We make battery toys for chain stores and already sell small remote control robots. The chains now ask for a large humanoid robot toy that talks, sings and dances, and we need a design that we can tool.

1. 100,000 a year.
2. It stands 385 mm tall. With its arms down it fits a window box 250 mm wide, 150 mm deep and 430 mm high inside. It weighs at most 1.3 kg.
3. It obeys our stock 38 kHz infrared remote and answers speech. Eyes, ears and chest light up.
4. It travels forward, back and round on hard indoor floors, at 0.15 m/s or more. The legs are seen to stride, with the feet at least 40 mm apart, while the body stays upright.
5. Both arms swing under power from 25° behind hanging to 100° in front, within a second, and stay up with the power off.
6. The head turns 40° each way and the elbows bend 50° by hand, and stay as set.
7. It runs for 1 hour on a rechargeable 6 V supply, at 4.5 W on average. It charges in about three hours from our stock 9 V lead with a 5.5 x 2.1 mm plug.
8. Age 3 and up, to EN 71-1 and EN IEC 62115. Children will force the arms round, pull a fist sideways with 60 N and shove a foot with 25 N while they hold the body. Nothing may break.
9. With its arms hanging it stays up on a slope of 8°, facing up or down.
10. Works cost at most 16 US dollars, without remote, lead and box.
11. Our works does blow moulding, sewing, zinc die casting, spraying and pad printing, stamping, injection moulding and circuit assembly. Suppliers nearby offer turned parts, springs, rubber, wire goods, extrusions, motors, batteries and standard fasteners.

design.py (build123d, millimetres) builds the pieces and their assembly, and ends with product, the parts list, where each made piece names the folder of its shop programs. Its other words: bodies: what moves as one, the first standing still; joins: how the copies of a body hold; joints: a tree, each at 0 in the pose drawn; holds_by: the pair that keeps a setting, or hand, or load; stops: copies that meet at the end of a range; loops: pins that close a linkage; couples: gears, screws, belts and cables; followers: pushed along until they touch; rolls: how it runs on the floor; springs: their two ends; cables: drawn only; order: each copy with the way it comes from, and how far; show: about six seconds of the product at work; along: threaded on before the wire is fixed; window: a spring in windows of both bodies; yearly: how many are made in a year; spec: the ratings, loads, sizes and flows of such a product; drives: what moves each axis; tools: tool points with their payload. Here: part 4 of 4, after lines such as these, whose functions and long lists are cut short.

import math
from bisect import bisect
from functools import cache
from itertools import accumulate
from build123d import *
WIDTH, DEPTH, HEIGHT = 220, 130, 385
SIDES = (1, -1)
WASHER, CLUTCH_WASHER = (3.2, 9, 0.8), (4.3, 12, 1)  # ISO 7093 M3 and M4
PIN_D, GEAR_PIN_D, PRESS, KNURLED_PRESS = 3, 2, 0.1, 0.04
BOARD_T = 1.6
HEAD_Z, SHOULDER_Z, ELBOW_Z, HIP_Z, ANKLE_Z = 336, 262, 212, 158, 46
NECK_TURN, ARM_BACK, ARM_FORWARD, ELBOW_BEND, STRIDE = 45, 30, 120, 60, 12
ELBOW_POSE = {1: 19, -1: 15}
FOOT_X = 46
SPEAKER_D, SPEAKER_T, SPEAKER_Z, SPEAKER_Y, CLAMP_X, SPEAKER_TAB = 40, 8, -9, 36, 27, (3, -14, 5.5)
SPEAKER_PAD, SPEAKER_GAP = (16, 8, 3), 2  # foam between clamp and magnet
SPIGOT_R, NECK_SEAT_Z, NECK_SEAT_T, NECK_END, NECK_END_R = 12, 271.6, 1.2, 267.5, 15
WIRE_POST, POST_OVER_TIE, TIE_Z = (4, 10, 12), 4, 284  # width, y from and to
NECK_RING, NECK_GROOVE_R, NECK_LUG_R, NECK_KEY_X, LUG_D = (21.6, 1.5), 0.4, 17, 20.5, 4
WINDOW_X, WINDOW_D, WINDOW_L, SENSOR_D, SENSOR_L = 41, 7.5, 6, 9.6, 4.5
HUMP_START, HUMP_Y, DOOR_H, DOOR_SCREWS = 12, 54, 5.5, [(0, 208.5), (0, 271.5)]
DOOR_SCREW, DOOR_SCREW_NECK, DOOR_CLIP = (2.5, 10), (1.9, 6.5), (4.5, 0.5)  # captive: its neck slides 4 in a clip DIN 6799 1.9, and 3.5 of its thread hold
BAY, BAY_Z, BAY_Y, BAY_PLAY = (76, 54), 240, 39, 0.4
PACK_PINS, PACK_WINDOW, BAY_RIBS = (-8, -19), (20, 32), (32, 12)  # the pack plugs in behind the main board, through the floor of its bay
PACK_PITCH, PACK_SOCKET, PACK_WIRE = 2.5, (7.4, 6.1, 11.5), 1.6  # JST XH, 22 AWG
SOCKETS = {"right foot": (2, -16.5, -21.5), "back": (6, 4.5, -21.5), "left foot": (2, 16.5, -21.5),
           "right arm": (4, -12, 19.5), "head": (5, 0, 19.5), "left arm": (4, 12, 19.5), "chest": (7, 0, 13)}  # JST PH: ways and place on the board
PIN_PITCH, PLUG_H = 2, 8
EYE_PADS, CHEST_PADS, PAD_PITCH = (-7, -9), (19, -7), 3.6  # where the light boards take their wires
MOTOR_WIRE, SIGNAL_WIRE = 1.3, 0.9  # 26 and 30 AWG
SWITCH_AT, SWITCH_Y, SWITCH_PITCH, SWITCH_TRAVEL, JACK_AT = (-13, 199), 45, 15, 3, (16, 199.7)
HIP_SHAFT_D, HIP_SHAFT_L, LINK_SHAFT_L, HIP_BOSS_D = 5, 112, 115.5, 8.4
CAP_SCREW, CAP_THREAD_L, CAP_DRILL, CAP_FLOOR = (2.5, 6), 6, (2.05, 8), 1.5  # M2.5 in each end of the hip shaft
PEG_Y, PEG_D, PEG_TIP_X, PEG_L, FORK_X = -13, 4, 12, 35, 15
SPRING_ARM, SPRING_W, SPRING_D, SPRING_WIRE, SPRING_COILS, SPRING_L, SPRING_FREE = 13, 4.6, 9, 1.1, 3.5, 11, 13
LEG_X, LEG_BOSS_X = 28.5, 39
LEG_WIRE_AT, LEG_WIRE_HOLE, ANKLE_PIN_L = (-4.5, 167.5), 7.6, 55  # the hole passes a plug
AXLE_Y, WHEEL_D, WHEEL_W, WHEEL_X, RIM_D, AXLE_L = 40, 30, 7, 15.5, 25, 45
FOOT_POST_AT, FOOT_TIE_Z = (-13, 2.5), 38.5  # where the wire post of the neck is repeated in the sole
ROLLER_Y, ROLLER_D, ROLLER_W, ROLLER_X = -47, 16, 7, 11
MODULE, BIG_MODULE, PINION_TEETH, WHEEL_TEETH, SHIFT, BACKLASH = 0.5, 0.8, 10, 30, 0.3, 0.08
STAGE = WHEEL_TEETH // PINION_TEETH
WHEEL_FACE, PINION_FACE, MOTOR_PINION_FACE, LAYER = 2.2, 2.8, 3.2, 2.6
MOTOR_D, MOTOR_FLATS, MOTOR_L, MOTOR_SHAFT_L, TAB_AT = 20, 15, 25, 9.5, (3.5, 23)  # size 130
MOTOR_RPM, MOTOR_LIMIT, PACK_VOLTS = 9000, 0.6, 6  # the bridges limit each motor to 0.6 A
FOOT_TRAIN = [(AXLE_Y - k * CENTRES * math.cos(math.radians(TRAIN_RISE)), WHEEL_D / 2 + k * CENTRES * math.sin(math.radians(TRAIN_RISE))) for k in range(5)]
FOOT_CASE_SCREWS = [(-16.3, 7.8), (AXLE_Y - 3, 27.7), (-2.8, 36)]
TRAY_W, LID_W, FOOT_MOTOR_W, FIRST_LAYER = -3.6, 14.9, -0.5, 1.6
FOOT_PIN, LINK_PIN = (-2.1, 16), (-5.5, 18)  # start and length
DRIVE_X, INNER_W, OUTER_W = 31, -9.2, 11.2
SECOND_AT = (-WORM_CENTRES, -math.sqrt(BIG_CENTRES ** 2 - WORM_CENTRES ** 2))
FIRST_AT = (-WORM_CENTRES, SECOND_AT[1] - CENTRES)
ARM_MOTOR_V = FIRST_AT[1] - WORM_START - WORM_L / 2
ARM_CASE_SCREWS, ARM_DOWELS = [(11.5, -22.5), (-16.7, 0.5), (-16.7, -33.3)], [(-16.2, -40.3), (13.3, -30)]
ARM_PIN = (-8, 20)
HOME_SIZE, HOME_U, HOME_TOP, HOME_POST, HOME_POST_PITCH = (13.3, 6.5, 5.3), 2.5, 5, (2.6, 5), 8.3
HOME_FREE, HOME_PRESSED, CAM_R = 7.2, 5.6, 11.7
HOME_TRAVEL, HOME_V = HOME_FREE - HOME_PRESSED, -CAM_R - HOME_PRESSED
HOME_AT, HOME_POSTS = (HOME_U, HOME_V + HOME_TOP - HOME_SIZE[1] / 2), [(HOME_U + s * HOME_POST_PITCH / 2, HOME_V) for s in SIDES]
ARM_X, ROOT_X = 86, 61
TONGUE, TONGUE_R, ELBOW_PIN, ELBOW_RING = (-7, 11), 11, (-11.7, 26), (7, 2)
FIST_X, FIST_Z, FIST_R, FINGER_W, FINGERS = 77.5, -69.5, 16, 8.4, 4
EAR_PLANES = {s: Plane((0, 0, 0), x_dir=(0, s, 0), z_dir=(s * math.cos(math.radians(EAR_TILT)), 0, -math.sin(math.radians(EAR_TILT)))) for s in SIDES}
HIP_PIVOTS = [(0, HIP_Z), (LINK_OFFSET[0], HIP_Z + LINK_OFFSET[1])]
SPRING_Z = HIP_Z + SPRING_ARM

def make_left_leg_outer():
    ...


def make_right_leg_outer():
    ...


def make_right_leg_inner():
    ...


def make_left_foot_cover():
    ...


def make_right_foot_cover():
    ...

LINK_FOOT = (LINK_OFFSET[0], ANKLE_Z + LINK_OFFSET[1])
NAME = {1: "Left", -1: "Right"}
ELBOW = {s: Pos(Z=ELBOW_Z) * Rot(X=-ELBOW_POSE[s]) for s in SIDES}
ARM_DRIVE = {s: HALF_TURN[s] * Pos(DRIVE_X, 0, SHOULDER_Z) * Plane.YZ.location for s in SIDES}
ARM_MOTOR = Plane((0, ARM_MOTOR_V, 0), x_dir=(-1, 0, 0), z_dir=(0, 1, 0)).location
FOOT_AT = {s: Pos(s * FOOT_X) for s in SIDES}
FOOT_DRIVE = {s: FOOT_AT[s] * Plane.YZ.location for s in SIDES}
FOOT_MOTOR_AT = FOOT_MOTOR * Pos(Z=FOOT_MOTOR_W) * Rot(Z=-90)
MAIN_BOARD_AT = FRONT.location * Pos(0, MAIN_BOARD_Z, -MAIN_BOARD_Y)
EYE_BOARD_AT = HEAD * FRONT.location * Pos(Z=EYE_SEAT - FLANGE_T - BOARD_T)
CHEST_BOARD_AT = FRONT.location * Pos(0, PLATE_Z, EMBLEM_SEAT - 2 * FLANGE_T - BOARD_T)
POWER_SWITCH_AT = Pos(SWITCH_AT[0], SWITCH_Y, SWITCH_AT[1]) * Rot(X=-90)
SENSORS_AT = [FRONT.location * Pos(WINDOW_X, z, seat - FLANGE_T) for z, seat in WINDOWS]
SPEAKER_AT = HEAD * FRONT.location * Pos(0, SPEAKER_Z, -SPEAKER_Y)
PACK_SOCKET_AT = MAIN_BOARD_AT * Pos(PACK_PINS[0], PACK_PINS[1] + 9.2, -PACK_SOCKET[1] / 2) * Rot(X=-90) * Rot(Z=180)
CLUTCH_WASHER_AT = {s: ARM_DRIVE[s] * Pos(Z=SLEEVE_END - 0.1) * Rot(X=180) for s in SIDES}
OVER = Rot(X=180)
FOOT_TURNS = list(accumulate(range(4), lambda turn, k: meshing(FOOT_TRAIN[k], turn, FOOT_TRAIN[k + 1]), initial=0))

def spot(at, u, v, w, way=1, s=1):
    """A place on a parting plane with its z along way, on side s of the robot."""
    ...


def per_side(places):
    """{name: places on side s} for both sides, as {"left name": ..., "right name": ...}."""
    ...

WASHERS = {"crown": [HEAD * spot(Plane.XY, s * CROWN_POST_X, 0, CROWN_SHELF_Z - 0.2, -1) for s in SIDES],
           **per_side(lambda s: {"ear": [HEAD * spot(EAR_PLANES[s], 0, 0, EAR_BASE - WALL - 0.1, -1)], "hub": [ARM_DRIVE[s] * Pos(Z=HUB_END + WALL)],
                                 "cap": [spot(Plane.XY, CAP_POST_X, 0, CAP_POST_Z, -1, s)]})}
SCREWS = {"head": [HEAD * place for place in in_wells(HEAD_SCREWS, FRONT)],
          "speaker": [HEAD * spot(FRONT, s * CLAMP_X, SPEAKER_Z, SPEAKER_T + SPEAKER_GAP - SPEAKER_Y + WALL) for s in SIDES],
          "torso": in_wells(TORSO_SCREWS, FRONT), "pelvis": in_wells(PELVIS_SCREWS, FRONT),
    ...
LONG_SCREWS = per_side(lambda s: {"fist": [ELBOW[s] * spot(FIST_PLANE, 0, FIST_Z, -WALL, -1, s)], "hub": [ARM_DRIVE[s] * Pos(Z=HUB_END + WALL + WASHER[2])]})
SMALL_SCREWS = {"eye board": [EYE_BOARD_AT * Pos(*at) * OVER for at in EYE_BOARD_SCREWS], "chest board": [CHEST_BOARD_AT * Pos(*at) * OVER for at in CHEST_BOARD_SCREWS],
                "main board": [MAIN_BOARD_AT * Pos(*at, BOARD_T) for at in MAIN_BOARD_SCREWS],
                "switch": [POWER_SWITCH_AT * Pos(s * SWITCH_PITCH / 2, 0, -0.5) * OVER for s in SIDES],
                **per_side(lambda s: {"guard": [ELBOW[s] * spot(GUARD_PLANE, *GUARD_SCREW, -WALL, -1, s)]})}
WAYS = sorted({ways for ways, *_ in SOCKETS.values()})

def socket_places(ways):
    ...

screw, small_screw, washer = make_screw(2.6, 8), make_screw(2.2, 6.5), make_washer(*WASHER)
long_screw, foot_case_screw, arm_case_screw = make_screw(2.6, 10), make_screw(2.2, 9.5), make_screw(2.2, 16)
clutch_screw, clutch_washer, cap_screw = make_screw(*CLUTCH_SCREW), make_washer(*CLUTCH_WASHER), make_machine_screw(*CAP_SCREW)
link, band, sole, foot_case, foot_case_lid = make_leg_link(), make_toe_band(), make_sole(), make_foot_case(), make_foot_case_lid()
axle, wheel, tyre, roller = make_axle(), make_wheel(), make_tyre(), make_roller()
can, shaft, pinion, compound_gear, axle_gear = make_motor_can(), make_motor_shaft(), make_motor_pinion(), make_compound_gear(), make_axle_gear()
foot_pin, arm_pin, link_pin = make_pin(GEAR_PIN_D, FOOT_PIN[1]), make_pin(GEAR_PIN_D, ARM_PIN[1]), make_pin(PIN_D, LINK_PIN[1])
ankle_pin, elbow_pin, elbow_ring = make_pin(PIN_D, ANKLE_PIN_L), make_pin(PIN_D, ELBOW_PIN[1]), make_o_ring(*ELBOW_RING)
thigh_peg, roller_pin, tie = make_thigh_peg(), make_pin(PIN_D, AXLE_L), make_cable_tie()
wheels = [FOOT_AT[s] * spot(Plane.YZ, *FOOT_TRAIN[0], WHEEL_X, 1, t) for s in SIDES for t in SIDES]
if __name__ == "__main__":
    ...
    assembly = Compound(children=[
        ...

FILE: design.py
        Location() * make_left_leg_outer(),  # Left leg outer-1
        Location() * make_right_leg_inner(),  # Right leg inner-1
        Location() * make_right_leg_outer(),  # Right leg outer-1
        *[spot(Plane.YZ, PEG_Y, HIP_Z, PEG_TIP_X, 1, s) * thigh_peg for s in SIDES],  # Thigh peg
        *[FOOT_DRIVE[s] * Pos(*LINK_FOOT) * link for s in SIDES],  # Leg link
        *[FOOT_DRIVE[s] * Pos(*LINK_FOOT, LINK_PIN[0]) * link_pin for s in SIDES],  # Link pin
        *[FOOT_DRIVE[s] * Pos(0, ANKLE_Z, -ANKLE_PIN_L / 2) * ankle_pin for s in SIDES],  # Ankle pin
        FOOT_AT[1] * make_left_foot_cover(),  # Left foot cover-1
        FOOT_AT[-1] * make_right_foot_cover(),  # Right foot cover-1
        *[FOOT_AT[s] * band for s in SIDES],  # Toe band
        *[FOOT_AT[s] * sole for s in SIDES],  # Sole
        *[FOOT_DRIVE[s] * foot_case for s in SIDES],  # Foot case
        *[FOOT_DRIVE[s] * foot_case_lid for s in SIDES],  # Foot case lid
        *[FOOT_DRIVE[s] * Pos(*FOOT_TRAIN[4], FIRST_LAYER - 0.2) * Rot(Z=FOOT_TURNS[4]) * pinion for s in SIDES],  # Motor pinion
        *[FOOT_DRIVE[s] * Pos(*at, FOOT_PIN[0]) * foot_pin for s in SIDES for at in FOOT_TRAIN[3:0:-1]],  # Foot gear pin
        *[FOOT_DRIVE[s] * Pos(*FOOT_TRAIN[0], FIRST_LAYER + 3 * LAYER) * axle_gear for s in SIDES],  # Axle gear
        *[FOOT_DRIVE[s] * Pos(*FOOT_TRAIN[0], -AXLE_L / 2) * axle for s in SIDES],  # Axle
        *[FOOT_DRIVE[s] * Pos(ROLLER_Y, ROLLER_D / 2, -AXLE_L / 2) * roller_pin for s in SIDES],  # Roller pin
        *[place * wheel for place in wheels],  # Wheel
        *[place * tyre for place in wheels],  # Tyre
        *[FOOT_AT[s] * spot(Plane.YZ, ROLLER_Y, ROLLER_D / 2, ROLLER_X, 1, t) * roller for s in SIDES for t in SIDES],  # Roller
        *[place * washer for some in WASHERS.values() for place in some],  # Washer
        *[place * screw for some in SCREWS.values() for place in some],  # Screw
        *[place * small_screw for some in SMALL_SCREWS.values() for place in some],  # Small screw
        *[place * long_screw for some in LONG_SCREWS.values() for place in some],  # Long screw
        *[FOOT_DRIVE[s] * Pos(*at, TRAY_W) * OVER * foot_case_screw for s in SIDES for at in FOOT_CASE_SCREWS],  # Foot case screw
        *[ARM_DRIVE[s] * Pos(*at, INNER_W) * OVER * arm_case_screw for s in SIDES for at in ARM_CASE_SCREWS],  # Arm case screw
        *[CLUTCH_WASHER_AT[s] * clutch_washer for s in SIDES],  # Clutch washer
        *[CLUTCH_WASHER_AT[s] * Pos(Z=CLUTCH_WASHER[2]) * clutch_screw for s in SIDES],  # Clutch screw
    ])


# The product

WHITE, BLUE, GREY, BLACK, IVORY = "#f3f3f6 plastic", "#2f95dc paint", "#8c8f98 plastic", "#232326 plastic", "#f1ecdc plastic"
ACETAL = "acetal (POM)"
X, Y, Z = (1, 0, 0), (0, 1, 0), (0, 0, 1)


def made(material, finish, *names):
    return {name: {"folder": name.lower().replace(" ", "_"), "material": material, "finish": finish} for name in names}


def thread(male, start, end):
    return {"male": male, "d": 2.5, "pitch": 0.45, "from": [0, 0, start], "to": [0, 0, end]}


def handed(*names):
    return [f"{NAME[s]} {name}" for name in names for s in SIDES]


def copy(name, s, each=1):
    """The copies of a piece that stand on side s, where each side has that many."""
    return [f"{name}-{each * (s < 0) + k + 1}" for k in range(each)]


def one(name, s):
    """The copy on side s: of a piece that both sides share, or of a handed one, whose name begins in lower case."""
    return f"{NAME[s]} {name}-1" if name[0].islower() else copy(name, s)[0]


def on_side(s, *names):
    return [one(name, s) for name in names]


def fasteners(name, table, *keys):
    numbers = dict(zip(table, accumulate(map(len, table.values()), initial=1)))
    return [f"{name}-{numbers[key] + k}" for key in keys for k in range(len(table[key]))]


def screws(*keys):
    return fasteners("Screw", SCREWS, *keys)


def small_screws(*keys):
    return fasteners("Small screw", SMALL_SCREWS, *keys)


def long_screws(*keys):
    return fasteners("Long screw", LONG_SCREWS, *keys)


def washers(*keys):
    return fasteners("Washer", WASHERS, *keys)


def of(s, name):
    return f"{NAME[s].lower()} {name}"


def foot_motor(part, s):
    return f"Motor {part}-{3 + (s < 0)}"


def foot_gears(s):
    return [f"Compound gear-{3 + 3 * (s < 0) + k}" for k in range(3)]


def point(place, *at):
    return [round(c, 3) for c in (place * Pos(*at)).position]


CONNECTORS = [(ways, k + 1) for ways in WAYS for k in range(len(socket_places(ways)))]
NECK_TIE = "Cable tie-3"


def plugs_of(*names):
    return [f"Plug {ways} way-{k}" for (ways, k), name in zip(CONNECTORS, sorted(SOCKETS, key=lambda name: SOCKETS[name][0])) if name in names]


def both(name):
    return [f"{name}-1", f"{name}-2"]


def limb_bodies(s):
    return {
        "upper arm": [*on_side(s, "upper arm inner", "upper arm outer", "Shoulder cap", "Shoulder hub", "Output gear", "Clutch disc", "Clutch spring", "Elbow pin", "Elbow ring"),
                      *on_side(s, "Clutch washer", "Clutch screw"), *screws(of(s, "upper arm"), of(s, "cap")), *long_screws(of(s, "hub")), *washers(of(s, "hub"), of(s, "cap"))],
        "forearm": [*on_side(s, "Forearm inner", "Forearm outer", "palm", "Hand back", "Hand guard"), *long_screws(of(s, "fist")), *screws(of(s, "forearm")), *small_screws(of(s, "guard"))],
        "second gear": on_side(s, "Second gear"), "worm wheel": on_side(s, "Compound gear"), "arm rotor": on_side(s, "Motor shaft", "Worm"), "plunger": on_side(s, "Home plunger"),
        "leg": [*on_side(s, "leg inner", "leg outer", "Thigh peg", "Ankle pin"), *screws(of(s, "leg"))], "link": on_side(s, "Leg link"),
        "foot": [*on_side(s, "Sole", "foot cover", "Toe band", "Foot case", "Foot case lid", "Link pin", "Roller pin", "Cable tie"), foot_motor("can", s),
                 *copy("Foot gear pin", s, 3), *copy("Foot case screw", s, 3), *screws(of(s, "foot"))],
        "wheels": [*on_side(s, "Axle", "Axle gear"), *copy("Wheel", s, 2), *copy("Tyre", s, 2)],
        **{f"foot gear {k + 1}": [gear] for k, gear in enumerate(foot_gears(s))},
        "foot rotor": [foot_motor("shaft", s), one("Motor pinion", s)],
        **{f"roller {k + 1}": [name] for k, name in enumerate(copy("Roller", s, 2))}}


def limb_joins(s):
    return [[*on_side(s, "Worm", "Motor shaft"), "press"], [one("Motor pinion", s), foot_motor("shaft", s), "press"], [*on_side(s, "Axle gear", "Axle"), "press"],
            *([name, one("Axle", s), "press"] for name in copy("Wheel", s, 2)), *([a, b, "press"] for a, b in zip(copy("Tyre", s, 2), copy("Wheel", s, 2))),
            [*on_side(s, "Thigh peg", "leg inner"), "press"], [*on_side(s, "Cable tie", "Sole"), "tie"],
            [*on_side(s, "Toe band", "foot cover"), "glue"], [*on_side(s, "Home switch", "Arm case outer"), "glue"]]


def hinge(name, on, moves, at, axis=(-1, 0, 0), **more):
    return {"name": name, "type": "hinge", "on": on, "moves": moves, "at": at, "axis": axis, **more}


def limb_joints(s):
    """Angles about -x: forward is positive."""
    own = lambda name, on, at, axis=(-1, 0, 0): hinge(of(s, name), on, of(s, name), at, axis)
    foot, stride = of(s, "foot"), [-STRIDE, STRIDE]
    return [hinge(of(s, "shoulder"), "torso", of(s, "upper arm"), (s * ROOT_X, 0, SHOULDER_Z), range=[-ARM_BACK, ARM_FORWARD]),
            hinge(of(s, "elbow"), of(s, "upper arm"), of(s, "forearm"), (s * ARM_X, 0, ELBOW_Z), range=[-ELBOW_POSE[s], ELBOW_BEND - ELBOW_POSE[s]],
                  holds_by=on_side(s, "Elbow ring", "Forearm inner")),
            own("second gear", "torso", point(ARM_DRIVE[s], *SECOND_AT)), own("worm wheel", "torso", point(ARM_DRIVE[s], *FIRST_AT)),
            own("arm rotor", "torso", point(ARM_DRIVE[s], 0, ARM_MOTOR_V), Z),
            {"name": of(s, "plunger"), "type": "slide", "on": "torso", "moves": of(s, "plunger"), "at": point(ARM_DRIVE[s], 0, -CAM_R, OUTER_W + 3), "axis": Z, "range": [0, HOME_TRAVEL]},
            hinge(of(s, "hip"), "torso", of(s, "leg"), (s * LEG_BOSS_X, 0, HIP_Z), range=stride),
            hinge(of(s, "ankle"), of(s, "leg"), foot, (s * FOOT_X, 0, ANKLE_Z), range=stride),
            hinge(of(s, "link"), "torso", of(s, "link"), (s * FOOT_X, *HIP_PIVOTS[1]), range=stride),
            own("wheels", foot, point(FOOT_DRIVE[s], *FOOT_TRAIN[0]), X),
            *(own(f"foot gear {k + 1}", foot, point(FOOT_DRIVE[s], *FOOT_TRAIN[3 - k]), X) for k in range(3)),
            own("foot rotor", foot, point(FOOT_DRIVE[s], *FOOT_TRAIN[4]), X),
            *(own(f"roller {k + 1}", foot, point(FOOT_DRIVE[s], ROLLER_Y, ROLLER_D / 2, t * (ROLLER_X + ROLLER_W / 2)), X) for k, t in enumerate(SIDES))]


def limb_couples(s):
    arm = [("shoulder", one("Output gear", s)), ("second gear", one("Second gear", s)), ("worm wheel", one("Compound gear", s)), ("arm rotor", one("Worm", s))]
    foot = [("wheels", one("Axle gear", s)), *((f"foot gear {k + 1}", foot_gears(s)[k]) for k in (2, 1, 0)), ("foot rotor", one("Motor pinion", s))]
    return [{"follows": of(s, fast), "drive": of(s, slow), "ratio": s * WHEEL_TEETH if fast == "arm rotor" else -STAGE, "between": [fast_gear, slow_gear]}
            for train in (arm, foot) for (slow, slow_gear), (fast, fast_gear) in zip(train, train[1:])]


# Order of assembly

def put(copies, way=None, travel=30):
    step = {"put": [copies] if isinstance(copies, str) else copies}
    return step | {"from": way, "travel": travel} if way else step


def tied(name):
    return put(name) | {"in_place": "tied"}


def group(name, *steps):
    return {"group": name, "steps": list(steps)}


UP, DOWN, AHEAD, BEHIND, LEFT, RIGHT = Z, (0, 0, -1), (0, -1, 0), Y, X, (-1, 0, 0)


def leg_order(s):
    out, inward, n = (s, 0, 0), (-s, 0, 0), lambda name: of(s, name)
    pairs = list(zip(copy("Wheel", s, 2), copy("Tyre", s, 2), copy("Roller", s, 2), (LEFT, RIGHT)))
    return [group(n("foot motor"), put([foot_motor("can", s), foot_motor("shaft", s)]), put(one("Motor pinion", s), LEFT, 12)),
            group(n("axle"), put(one("Axle", s)), put(one("Axle gear", s), LEFT)),
            group(n("foot drive"), put(one("Foot case", s)), put([*copy("Foot gear pin", s, 3), one("Link pin", s)], LEFT, 20), put("@" + n("foot motor"), LEFT, 45),
                  *(put(gear, LEFT, 20) for gear in foot_gears(s)), put("@" + n("axle"), LEFT, 45), put(one("Leg link", s), LEFT, 20), put(one("Foot case lid", s), LEFT),
                  put(copy("Foot case screw", s, 3), RIGHT, 15), *(put(name, way, 15) for rim_, tyre_, _, way in pairs for name in (rim_, tyre_))),
            group(n("rollers"), put(one("Roller pin", s)), *(put(name, way, 15) for *_, name, way in pairs)),
            group(n("foot cover"), put(one("foot cover", s)), put(one("Toe band", s), UP, 40)),
            group(n("leg"), put(one("Sole", s)), put("@" + n("rollers"), UP), put("@" + n("foot drive"), UP, 45), tied(one("Cable tie", s)),
                  put("@" + n("foot cover"), UP, 170), put(screws(n("foot")), DOWN, 20), put(one("Ankle pin", s), out, 60), put(one("leg inner", s), inward, 60),
                  put(one("leg outer", s), out, 60), put(screws(n("leg")), inward, 45), put(one("Thigh peg", s), inward, 30))]


def arm_order(s):
    out, inward, n = (s, 0, 0), (-s, 0, 0), lambda name: of(s, name)
    return [group(n("arm motor"), put(on_side(s, "Motor can", "Motor shaft")), put(one("Worm", s), UP, 12)),
            group(n("arm drive"), put(one("Arm case inner", s)), put(copy("Arm gear pin", s, 2), out, 20), put(one("Compound gear", s), out, 20),
                  {"put": ["@" + n("arm motor")], "path": [[s * 25, 0, 0]]}, put(one("Second gear", s), out, 20), put(one("Output gear", s), out),
                  put(one("Arm case outer", s), out), put(copy("Arm case screw", s, 3), inward, 20), put(on_side(s, "Home switch", "Home plunger"), out, 10)),
            group(n("forearm"), put(one("Forearm outer", s)), put(one("Hand guard", s), out, 15), put(small_screws(n("guard")), inward), put(one("Hand back", s), inward),
                  put(one("palm", s), inward), put(long_screws(n("fist")), inward), put(one("Forearm inner", s), inward, 40), put(screws(n("forearm")), inward, 35)),
            group(n("cap"), put(one("Shoulder cap", s)), put(one("upper arm outer", s), DOWN, 90), put(washers(n("cap")), inward), put(screws(n("cap")), DOWN, 80)),
            group(n("arm"), put(one("Shoulder hub", s)), put(one("upper arm inner", s), out, 15), put(washers(n("hub")), out), put(long_screws(n("hub")), out),
                  put(one("Elbow pin", s), out), put(one("Elbow ring", s), out), put("@" + n("forearm"), out, 50), put("@" + n("cap"), out, 50),
                  put(screws(n("upper arm")), inward, 35), put(one("Clutch spring", s), inward, 40),
                  put(one("Clutch disc", s), inward), put("@" + n("arm drive"), inward, 35), put(one("Clutch washer", s), inward, 10), put(one("Clutch screw", s), inward, 15))]


def ear_order(s):
    inward = tuple(-EAR_PLANES[s].z_dir)
    return group(of(s, "ear"), put(one("Ear cap", s)), put(one("Ear lens", s), inward, 20), put(one("Ear cup", s), inward, 20), put(washers(of(s, "ear")), inward, 10),
                 put(screws(of(s, "ear")), inward, 15))


ORDER = [
    *(step for s in SIDES for step in (*leg_order(s), *arm_order(s), ear_order(s))),
    group("crown", put("Crown-1"), put(washers("crown"), DOWN, 10), put(screws("crown"), DOWN, 15)),
    group("clamp", put("Speaker clamp-1"), put("Speaker pad-1", BEHIND, 10)),
    group("head back", put("Head back-1"), put("Speaker-1", AHEAD, 60), put("@clamp", AHEAD, 50), put(screws("speaker"), AHEAD, 55)),
    group("head", put("Head front-1"), put("Mouth lens-1", BEHIND, 60), put(["Eye lens-1", "Eye lens-2"], BEHIND, 60), put("Eye board-1", BEHIND, 50),
          put(small_screws("eye board"), BEHIND, 50), put("Neck-1", BEHIND), put("Neck ring-1", DOWN, 10), tied(NECK_TIE),
          put("@left ear", BEHIND, 40), put("@right ear", BEHIND, 40), put("@crown", BEHIND, 110), put("@head back", BEHIND, 80), put(screws("head"), BEHIND, 70)),
    group("main board", put("Main board-1"), put([f"Socket {ways} way-{k}" for ways, k in CONNECTORS], AHEAD, 10), put("Pack socket-1", BEHIND, 10)),
    group("back", put("Back-1"), put(both("Door insert"), BEHIND, 15), put("@main board", AHEAD, 50), put(small_screws("main board"), AHEAD, 50), put("Power slider-1", AHEAD, 70),
          put(["Power switch-1", "Power knob-1"], AHEAD, 70), put(small_screws("switch"), AHEAD, 65), put("Charge socket-1", BEHIND, 20), put("Socket nut-1", AHEAD, 65),
          put(plugs_of("back"), AHEAD, 45), put("Pelvis back-1", BEHIND, 60), put(screws("back waist"), AHEAD, 40)),
    group("door", put("Battery door-1"), put("Foam pad-1", AHEAD, 10), put(both("Door screw"), BEHIND, 15),
          {"put": both("Door clip"), "path": [[-5, 0, 0], [0, -10, 0]]}),
    group("front", put("Chest-1"), put("Emblem ring-1", BEHIND, 50), put("Emblem-1", BEHIND, 50), put("Chest board-1", BEHIND, 45), put(small_screws("chest board"), BEHIND, 45),
          put(["Chest window-1", "Chest window-2"], BEHIND, 45), put(["Infrared receiver-1", "Microphone-1"], BEHIND, 40), put("Pelvis front-1", AHEAD, 50), put(screws("front waist"), BEHIND, 40)),
    group("hips", put("Hip frame-1"), put(["Hip shaft-1", "Link shaft-1"], LEFT, 120), put("@left leg", LEFT, 55), put("@right leg", RIGHT, 55),
          *(put(one(name, s), (s, 0, 0), 10) for s in SIDES for name in ("Hip cap", "Hip screw")), put("Centring spring-1", AHEAD, 30), put("Rocker-1", AHEAD, 35)),
    # Legs, arms and head are laid in the open back, and each is plugged in before the front closes it
    put("@back"), put("@hips", AHEAD, 110), put(screws("hip frame"), BEHIND, 25), put(plugs_of("left foot", "right foot"), AHEAD, 45),
    put("@left arm", AHEAD, 70), put("@right arm", AHEAD, 70), put("@head", AHEAD, 60), put(plugs_of("left arm", "right arm", "head", "chest"), AHEAD, 60),
    put("@front", AHEAD, 70), put(screws("torso", "pelvis"), BEHIND, 70),
    {"put": ["Pack plug-1"], "path": [[0, 0, 6], [0, 30, 0]]}, put("Battery pack-1", BEHIND, 25), put("@door", BEHIND, 15)]


# Cables

def leads(d, colours, *way):
    """Wires side by side. A point of their way: body, place, direction, and the step from one wire to the next."""
    return [{"d": d, "finish": f"{colour} plastic",
             "through": [[on, [round(c, 2) for c in Vector(at) + Vector(step) * (k - (len(colours) - 1) / 2)], list(Vector(along).normalized())] for on, at, along, step in way]}
            for k, colour in enumerate(colours)]


def plug(name, first=0, count=2):
    """The start of that many wires in a plug."""
    ways, u, v = SOCKETS[name]
    return "torso", point(MAIN_BOARD_AT, u + PIN_PITCH * (first + (count - ways) / 2), v, BOARD_T + PLUG_H), AHEAD, (PIN_PITCH, 0, 0)


def terminals(on, place, at, along, step):
    """The end of wires on the terminals of a piece, in the piece's own coordinates."""
    turn = lambda way: tuple(Vector(point(place, *way)) - place.position)
    return on, point(place, *at), turn(along), turn(step)


POWER, SIGNAL, SPEECH = ("red", "black"), ("yellow", "black"), ("blue", "white")
ACROSS, BELOW = (1.4, 0, 0), (0, 0, -1.4)
TAB_TIP = (0, -MOTOR_FLATS / 2 - 1.5, -TAB_AT[1])


def foot_leads(s):
    """Past the hip axis into the leg, behind the ankle to the tie in the foot, and over the motor to its tabs."""
    leg, foot, (y, z), turned_ = of(s, "leg"), of(s, "foot"), LEG_WIRE_AT, (0, -1.4 * s, 0)
    x, tie_y = s * FOOT_X + FOOT_POST_AT[0], FOOT_POST_AT[1] + WIRE_POST[1] - MOTOR_WIRE / 2 - 0.15
    return leads(MOTOR_WIRE, POWER, plug(of(s, "foot")), ("torso", (s * 14, 10, 212), (0, -0.4, -1), ACROSS), ("torso", (s * 21, y, 188), (s * 0.3, 0, -1), (1, -s, 0)),
                 ("torso", (s * 23.9, y, 173.5), DOWN, turned_), (leg, (s * 29, y, z - 0.5), (s, 0, -0.3), turned_), (leg, (s * 35, -7, HIP_Z), DOWN, turned_),
                 (leg, (s * 35, 1, 138), DOWN, ACROSS), (leg, (s * 37, 2, 100), DOWN, ACROSS), (leg, (x + 1, 6, 64), (0, 0.25, -1), ACROSS),
                 *((foot, (x, tie_y, FOOT_TIE_Z + dz), DOWN, ACROSS) for dz in (2, -0.6)), (foot, (x, 4.8, 31), AHEAD, ACROSS),
                 (foot, (x, -9.5, 31), AHEAD, ACROSS), (foot, (x - 5.2, -17, 24.8), (-0.9, 0, -1), (1, -2, -3.4)),
                 terminals(foot, FOOT_DRIVE[s] * FOOT_MOTOR_AT, TAB_TIP, Y, (2 * TAB_AT[0], 0, 0)))


def arm_leads(s):
    """To the motor, and round the back of the gear case to the home switch."""
    name, behind = of(s, "arm"), 19.5 if s > 0 else 22.3
    pins = (HOME_AT[0] - 2.54, HOME_AT[1] - HOME_SIZE[1] / 2 - 3, OUTER_W + HOME_SIZE[2] / 2)
    return [*leads(MOTOR_WIRE, POWER, plug(name), ("torso", (s * 12 - 2, 8, 245), (0, -0.3, -1), ACROSS), ("torso", (s * 11, 0, 220), DOWN, (1, s * 2, 0)),
                   terminals("torso", ARM_DRIVE[s] * ARM_MOTOR, TAB_TIP, Y, (-2 * TAB_AT[0], 0, 0))),
            *leads(SIGNAL_WIRE, SIGNAL, plug(name, 2), ("torso", (s * 12 + 2, 14, 250), DOWN, ACROSS), ("torso", (s * 24, behind, 240), (s, 0, -0.1), (0, 0, s)),
                   ("torso", (s * 40, behind, 237), (s, 0, 0), (0, 0, s)), ("torso", (s * 46.5, 12, 236), AHEAD, (0, 0, s)),
                   terminals("torso", ARM_DRIVE[s], pins, Y, (5.08, 0, 0)))]


def neck_way(s):
    """A pair through the neck, and under the tie on its post."""
    under_tie = [("head", (s * 0.85, WIRE_POST[1] - MOTOR_WIRE / 2 - 0.15, TIE_Z + dz), UP, (0.85, 0.4, 0)) for dz in (-2, 2)]
    return ("torso", (s * 2, 3, 267), UP, ACROSS), *under_tie, ("head", (s * 2, 6, 298), (0, -0.2, 1), ACROSS)


def service_loop(first, count):
    """From the chest's plug down into the belly and up again: 100 of slack, with which the front half is held off while it is plugged in."""
    x, step = 1.2 * (first + (count - SOCKETS["chest"][0]) / 2), (1.2, 0, 0)
    return plug("chest", first, count), ("torso", (x, 5, 243), DOWN, step), ("torso", (x, -6, 204), AHEAD, step), ("torso", (x, -16, 228), UP, step)


def sensor_leads(k, colours, first, *way):
    return leads(SIGNAL_WIRE, colours, *service_loop(first, len(colours)), *way, terminals("torso", SENSORS_AT[k], (0, 0, -SENSOR_L - 1), Z, (0, -PIN_PITCH, 0)))


CABLES = [
    *leads(PACK_WIRE, POWER, ("torso", point(PACK_SOCKET_AT, 0, 0, 2.5), UP, (PACK_PITCH, 0, 0)), ("torso", (PACK_PINS[0], BAY_Y + 1, BAY_Z + 10), (0, 1, 0.6), (PACK_PITCH, 0, 0))),
    *leads(SIGNAL_WIRE, SIGNAL, plug("back"), ("torso", (-3, 10, 212), DOWN, ACROSS), ("torso", (-11, 22, 200), (-0.5, 1, -0.1), ACROSS),
           terminals("torso", POWER_SWITCH_AT, (-1.5, 0, -8.5), Z, (3, 0, 0))),
    *leads(MOTOR_WIRE, POWER, plug("back", 4), ("torso", (8, 11, 212), DOWN, ACROSS), ("torso", (12, 23, 200.5), (0.3, 1, 0), ACROSS),
           ("torso", (JACK_AT[0], HUMP_Y - 13, JACK_AT[1]), BEHIND, (4, 0, 0))),
    *(cable for s in SIDES for cable in (*foot_leads(s), *arm_leads(s))),
    *leads(SIGNAL_WIRE, SIGNAL, plug("head"), *neck_way(-1), ("head", (-5, -14, 321), (0, -1, 0.8), ACROSS), terminals("head", EYE_BOARD_AT, (*EYE_PADS, 0), Z, (PAD_PITCH, 0, 0))),
    *leads(SIGNAL_WIRE, SPEECH, plug("head", 3), *neck_way(1), terminals("head", SPEAKER_AT, (0, *SPEAKER_TAB[1:]), DOWN, (2 * SPEAKER_TAB[0], 0, 0))),
    *leads(SIGNAL_WIRE, SIGNAL, *service_loop(0, 2), ("torso", (6, -22, 238), (1, -0.3, 0.2), (1, 1, 0)), terminals("torso", CHEST_BOARD_AT, (*CHEST_PADS, 0), Z, (PAD_PITCH, 0, 0))),
    *sensor_leads(1, SIGNAL, 2, ("torso", (6, -19, 249), (0.6, -0.2, 1), ACROSS), ("torso", (23, -23, 256), (1, -0.1, 0.1), BELOW), ("torso", (35.5, -23, 258), LEFT, BELOW)),
    *sensor_leads(0, ("red", *SIGNAL), 4, ("torso", (9, -16, 254), (0.5, -0.2, 1), (1, 0, -0.5)), ("torso", (24, -22.3, 265.5), (1, 0, 0.3), (0, 0, -1)),
                  ("torso", (35.2, -20.2, 270), (1, 0.1, 0.1), BELOW))]


MOTOR = {"bought": "130 brushed DC motor 6 V 1 W 9000 rpm with knurled shaft and 100 nF suppressor", "finish": "zinc steel", "material": "steel"}
HOME = {"bought": "long-stroke subminiature micro switch with posts, D2HW pattern 13.3 x 6.5 x 5.3, 12 V 0.1 A", "material": "PBT"}
SLIDE = {"bought": "slide switch SS12F15G5 with ears and a knob of 5, 50 V 0.5 A", "material": "steel"}
ARM_RATIO, FOOT_RATIO = WHEEL_TEETH * STAGE ** 2, STAGE ** 4
ROCKER_RATIO = -PEG_Y / FORK_X
ROCKER_SWING = STRIDE * ROCKER_RATIO

product = {
    "name": "Remote control humanoid toy robot",
    "yearly": 100000,
    "pieces": {
        **made("ABS", WHITE, "Chest", "Back", "Battery door", "Emblem ring", "Head front", "Head back", "Ear cup", "Ear cap", "Speaker clamp", "Pelvis front", "Pelvis back", "Sole", "Wheel",
               "Forearm inner", "Forearm outer", *handed("upper arm inner", "upper arm outer", "leg inner", "leg outer", "foot cover")),
        **made("ABS", BLUE, "Crown", "Hand back", "Hand guard", "Toe band", "Shoulder cap", *handed("palm")),
        **made("ABS", GREY, "Hip cap"),
        **made("ABS", BLACK, "Arm case inner", "Arm case outer", "Foot case", "Foot case lid", "Hip frame", "Power slider"),
        **made("PC", "#2a4fc4 plastic", "Emblem", "Ear lens"), **made("PC", "#15161b plastic", "Eye lens"), **made("PC", "#161c4a plastic", "Mouth lens"),
        **made("PC", "#b9bcc4 plastic", "Chest window"),
        **made(ACETAL, WHITE, "Neck"),
        **made(ACETAL, IVORY, "Motor pinion", "Compound gear", "Second gear", "Output gear", "Axle gear", "Rocker", "Leg link", "Roller"),
        **made("PA6", IVORY, "Worm", "Clutch disc"), **made("PA6-GF30", WHITE, "Shoulder hub"),
        **made("TPE", "dark grey rubber", "Tyre"),
        **made("cold-heading steel C10C", "nickel", "Axle"), **made("bolt steel 23MnB4", "nickel", "Link shaft", "Thigh peg"),
        "Hip shaft": {"folder": "hip_shaft", "material": "bolt steel 23MnB4", "finish": "nickel",
                      "threads": [thread(False, z, z + s * CAP_THREAD_L) for z, s in ((0, 1), (HIP_SHAFT_L, -1))]},
        **made("spring steel", "steel", "Clutch spring", "Centring spring"),
        **made("FR4", "green", "Main board", "Eye board", "Chest board"),
        "Motor can": MOTOR | {"grams": 17}, "Motor shaft": MOTOR | {"grams": 0.8},
        "Home switch": HOME | {"finish": "black plastic", "grams": 0.5}, "Home plunger": HOME | {"finish": "red plastic", "grams": 0.1},
        "Power switch": SLIDE | {"finish": "zinc steel", "grams": 1.2}, "Power knob": SLIDE | {"finish": "black plastic", "grams": 0.2},
        "Battery pack": {"bought": "NiMH battery pack 6 V 800 mAh, five AA cells and a 70 C thermostat in a sleeve, 73 x 52 x 15", "finish": "green plastic", "material": "PVC", "grams": 120},
        "Foam pad": {"bought": "self-adhesive EVA foam pad 50 x 30 x 5", "finish": "black foam", "material": "foam", "grams": 0.5},
        "Speaker pad": {"bought": "self-adhesive EVA foam pad {} x {} x {}".format(*SPEAKER_PAD), "finish": "black foam", "material": "foam", "grams": 0.05},

        "Cable tie": {"bought": "nylon cable tie 2.5 x 100, cut short", "finish": "white plastic", "material": "PA6", "grams": 0.1},
        "Speaker": {"bought": "speaker 40 mm 8 ohm 1 W", "finish": "zinc steel", "material": "steel", "grams": 16},
        "Microphone": {"bought": "electret microphone 6 mm in a rubber boot", "finish": "black rubber", "material": "rubber", "grams": 0.6},
        "Infrared receiver": {"bought": "infrared receiver 38 kHz 3.3 V in a rubber boot", "finish": "black rubber", "material": "rubber", "grams": 0.6},
        "Charge socket": {"bought": "JACK 5.5x2.1"},
        "Socket nut": {"bought": "panel nut M8 x 1, 10 across flats", "finish": "nickel", "material": "brass", "grams": 0.6,
                       "threads": [{"male": False, "d": 8, "pitch": 1, "from": [0, 0, 0], "to": [0, 0, 2]}]},
        **{f"Socket {ways} way": {"bought": f"JST PH header B{ways}B-PH-K, 2 A", "finish": "white plastic", "material": "PA6", "grams": 0.1 * ways} for ways in WAYS},
        "Pack socket": {"bought": "JST XH side entry header S2B-XH-A, 3 A", "finish": "white plastic", "material": "PA6", "grams": 0.4},
        "Pack plug": {"bought": "JST XH plug XHP-2, 3 A", "finish": "white plastic", "material": "PA6", "grams": 0.3},
        "Door screw": {"bought": "captive pan head screw M2.5 x 10 with a neck of 1.9 x 6.5", "finish": "zinc steel", "material": "steel", "grams": 0.5,
                       "threads": [thread(True, -DOOR_SCREW_NECK[1], -DOOR_SCREW[1])]},
        "Door clip": {"bought": "E-clip DIN 6799 1.9", "finish": "blackened steel", "material": "spring steel", "grams": 0.04},
        "Door insert": {"bought": "INSERT M2.5x4"}, "Hip screw": {"bought": "ISO7045 M2.5x6"},
        "Clutch washer": {"bought": "ISO 7093 wide washer 4.3 x 12 x 1", "finish": "zinc steel", "material": "steel", "grams": 0.8},
        **{f"Plug {ways} way": {"bought": f"JST PH plug PHR-{ways}, 2 A", "finish": "white plastic", "material": "PA6", "grams": 0.1 * ways} for ways in WAYS},
        "Neck ring": {"bought": "ORING {}x{}".format(*NECK_RING)}, "Elbow ring": {"bought": "ORING {}x{}".format(*ELBOW_RING)},
        **{name: {"bought": f"ISO2338 {d}x{length}"} for name, d, length in (
            ("Arm gear pin", GEAR_PIN_D, ARM_PIN[1]), ("Foot gear pin", GEAR_PIN_D, FOOT_PIN[1]), ("Link pin", PIN_D, LINK_PIN[1]),
            ("Roller pin", PIN_D, AXLE_L), ("Ankle pin", PIN_D, ANKLE_PIN_L), ("Elbow pin", PIN_D, ELBOW_PIN[1]))},
        "Washer": {"bought": "ISO 7093 wide washer 3.2 x 9 x 0.8", "finish": "zinc steel", "material": "steel", "grams": 0.35},
        **{name: {"bought": f"TAPPING {size}"} for name, size in (
            ("Screw", "2.6x8"), ("Small screw", "2.2x6.5"), ("Long screw", "2.6x10"), ("Foot case screw", "2.2x9.5"), ("Arm case screw", "2.2x16"), ("Clutch screw", "4.2x9.5"))}},
    "bodies": {
        "torso": ["Chest-1"],
        "head": ["Head front-1", "Head back-1", "Crown-1", "Mouth lens-1", "Eye board-1", "Speaker-1", "Speaker clamp-1", "Speaker pad-1", "Neck-1", "Neck ring-1", NECK_TIE,
                 *(name for s in SIDES for name in on_side(s, "Ear cup", "Ear lens", "Ear cap", "Eye lens")), *washers("crown", "left ear", "right ear"),
                 *screws("head", "speaker", "crown", "left ear", "right ear"), *small_screws("eye board")],
        "rocker": ["Rocker-1"], "power knob": ["Power knob-1", "Power slider-1"],
        **per_side(limb_bodies)},
    "joins": [["Mouth lens-1", "Head front-1", "glue"], ["Foam pad-1", "Battery door-1", "glue"], ["Speaker pad-1", "Speaker clamp-1", "glue"], [NECK_TIE, "Neck-1", "tie"],
              *([f"Chest window-{k}", "Chest-1", "glue"] for k in (1, 2)),
              ["Microphone-1", "Chest-1", "press"], ["Infrared receiver-1", "Chest-1", "press"],
              *([name, "Back-1", "press"] for name in both("Door insert")), *([*pair, "clamp"] for pair in zip(both("Door clip"), both("Door screw"))),
              ["Power slider-1", "Power knob-1", "press"],
              *([f"Socket {ways} way-{k}", "Main board-1", "solder"] for ways, k in CONNECTORS),
              ["Pack socket-1", "Main board-1", "solder"],
              *([f"Plug {ways} way-{k}", f"Socket {ways} way-{k}", "press"] for ways, k in CONNECTORS), ["Pack plug-1", "Pack socket-1", "press"],
              *(join for s in SIDES for join in limb_joins(s))],
    "joints": [hinge("neck", "torso", "head", (0, 0, NECK_SEAT_Z), Z, range=[-NECK_TURN, NECK_TURN], holds_by=["Neck ring-1", "Chest-1"]),
               *(joint for s in SIDES for joint in limb_joints(s)),
               hinge("rocker", "torso", "rocker", (0, PEG_Y, HIP_Z), Y, range=[-ROCKER_SWING, ROCKER_SWING]),
               {"name": "power", "type": "slide", "on": "torso", "moves": "power knob", "at": point(POWER_SWITCH_AT), "axis": X, "range": [-SWITCH_TRAVEL, 0],
                "holds_by": ["Power knob-1", "Power switch-1"]}],
    "stops": [*({"joint": "neck", "at": s * NECK_TURN, "between": ["Neck-1", "Chest-1"]} for s in SIDES),
              *({"joint": of(s, "elbow"), "at": bend - ELBOW_POSE[s], "between": on_side(s, "Forearm inner", "upper arm inner")} for s in SIDES for bend in (0, ELBOW_BEND)),
              *({"joint": of(s, "hip"), "at": t * STRIDE, "between": [one("Thigh peg", s), "Hip frame-1"]} for s in SIDES for t in SIDES)],
    "loops": [{"between": [of(s, "link"), of(s, "foot")], "at": (s * FOOT_X, *LINK_FOOT), "axis": X} for s in SIDES],
    "couples": [*(couple for s in SIDES for couple in limb_couples(s)),
                # The pegs slide in the rocker's forks, with no teeth; the ratio is that of the two levers at mid stride
                {"follows": "rocker", "drive": "left hip", "ratio": -ROCKER_RATIO, "between": ["Rocker-1", "Thigh peg-1"]},
                {"follows": "right hip", "drive": "rocker", "ratio": 1 / ROCKER_RATIO, "between": ["Thigh peg-2", "Rocker-1"]}],
    "followers": [{"joint": of(s, "plunger"), "between": on_side(s, "Home plunger", "Clutch disc"), "toward": 1} for s in SIDES],
    "springs": [{"copy": "Centring spring-1", "from": ["torso", (-SPRING_L / 2, -SPRING_W, SPRING_Z)], "to": ["rocker", (SPRING_L / 2, -SPRING_W, SPRING_Z)], "window": True}],
    # Each motor gives 1 mN m at 9000 rpm. Greased, the arm's train passes 26% and the foot's 66%. The peaks are what the bridges' limit of 0.6 A gives.
    "drives": [drive for s in SIDES for drive in (
        {"joint": of(s, "shoulder"), "by": on_side(s, "Motor can", "Motor shaft"), "rated": 0.07, "peak": 0.16, "speed": round(MOTOR_RPM * 6 / ARM_RATIO)},
        {"joint": of(s, "wheels"), "by": [foot_motor("can", s), foot_motor("shaft", s)], "rated": 0.05, "peak": 0.12, "speed": round(MOTOR_RPM * 6 / FOOT_RATIO)})],
    "tools": [{"on": one("palm", s), "at": point(ELBOW[s], s * FIST_X, 0, FIST_Z - FIST_R), "payload_kg": 0} for s in SIDES],
    "rolls": {"along": AHEAD, "wheels": [wheel_ for s in SIDES for wheel_ in ([of(s, "wheels"), *copy("Tyre", s, 2)], *([of(s, f"roller {k + 1}"), name] for k, name in enumerate(copy("Roller", s, 2))))]},
    # Rails. VBAT: the pack, 6 V, through a 3 A plug, a resettable 2 A fuse, a MOSFET that the slide switch turns on, and a second against reversal. The switch is also the stop.
    # It gives 0.75 A on average, and 2.7 A for the second in which all four motors stand at their limit. +3V3: a regulator on VBAT or on the charge socket, 80 mA.
    # Charging: a 9 V lead in the socket, through a diode, a current source of 0.28 A and the fuse to the pack. The source is off unless the controller holds it on.
    # The controller refuses a lead over 10 V, keeps the bridges asleep meanwhile, and ends the charge when the pack's voltage falls
    # Right foot and arm motors: DRV8848 U3. Left ones: DRV8848 U4. 26 AWG pairs from the foot and arm plugs; each motor takes 0.27 A at its rating.
    # A shunt under each bridge limits it to 0.6 A, and the controller, which reads all four, stops a motor after a second at that limit.
    # Home switches: controller inputs, 30 AWG pairs from the arm plugs. Speaker: the amplifier; eye board: a transistor; both 30 AWG from the head plug through the neck.
    # Emblem board: a transistor; microphone: the speech processor; infrared receiver: a controller input; all 30 AWG from the chest plug. There are no brakes, encoders or fans.
    "cables": CABLES,
    "order": ORDER,
    "show": [{"light": True, "move": {"neck": 30, "left elbow": 25, "right elbow": 25}, "seconds": 0.8},
             {"move": {"roll": 60, "left hip": STRIDE - 1, "right shoulder": 45, "left shoulder": -25, "neck": 0}, "seconds": 0.8},
             {"move": {"roll": 150, "left hip": 1 - STRIDE, "right shoulder": -25, "left shoulder": 45}, "seconds": 1},
             {"move": {"roll": 240, "left hip": STRIDE - 1, "right shoulder": 45, "left shoulder": -25}, "seconds": 1},
             {"move": {"roll": 330, "left hip": 0, "right shoulder": 115, "left shoulder": 115, "neck": -30}, "seconds": 1.3},
             {"move": {"roll": 400, "right shoulder": 0, "left shoulder": 0, "neck": 0, "left elbow": 0, "right elbow": 0}, "seconds": 1.2}],
    "spec": {"size": [WIDTH, DEPTH, HEIGHT], "grams": 1180, "volts": PACK_VOLTS, "watts": 4.5, "run_hours": 1}}
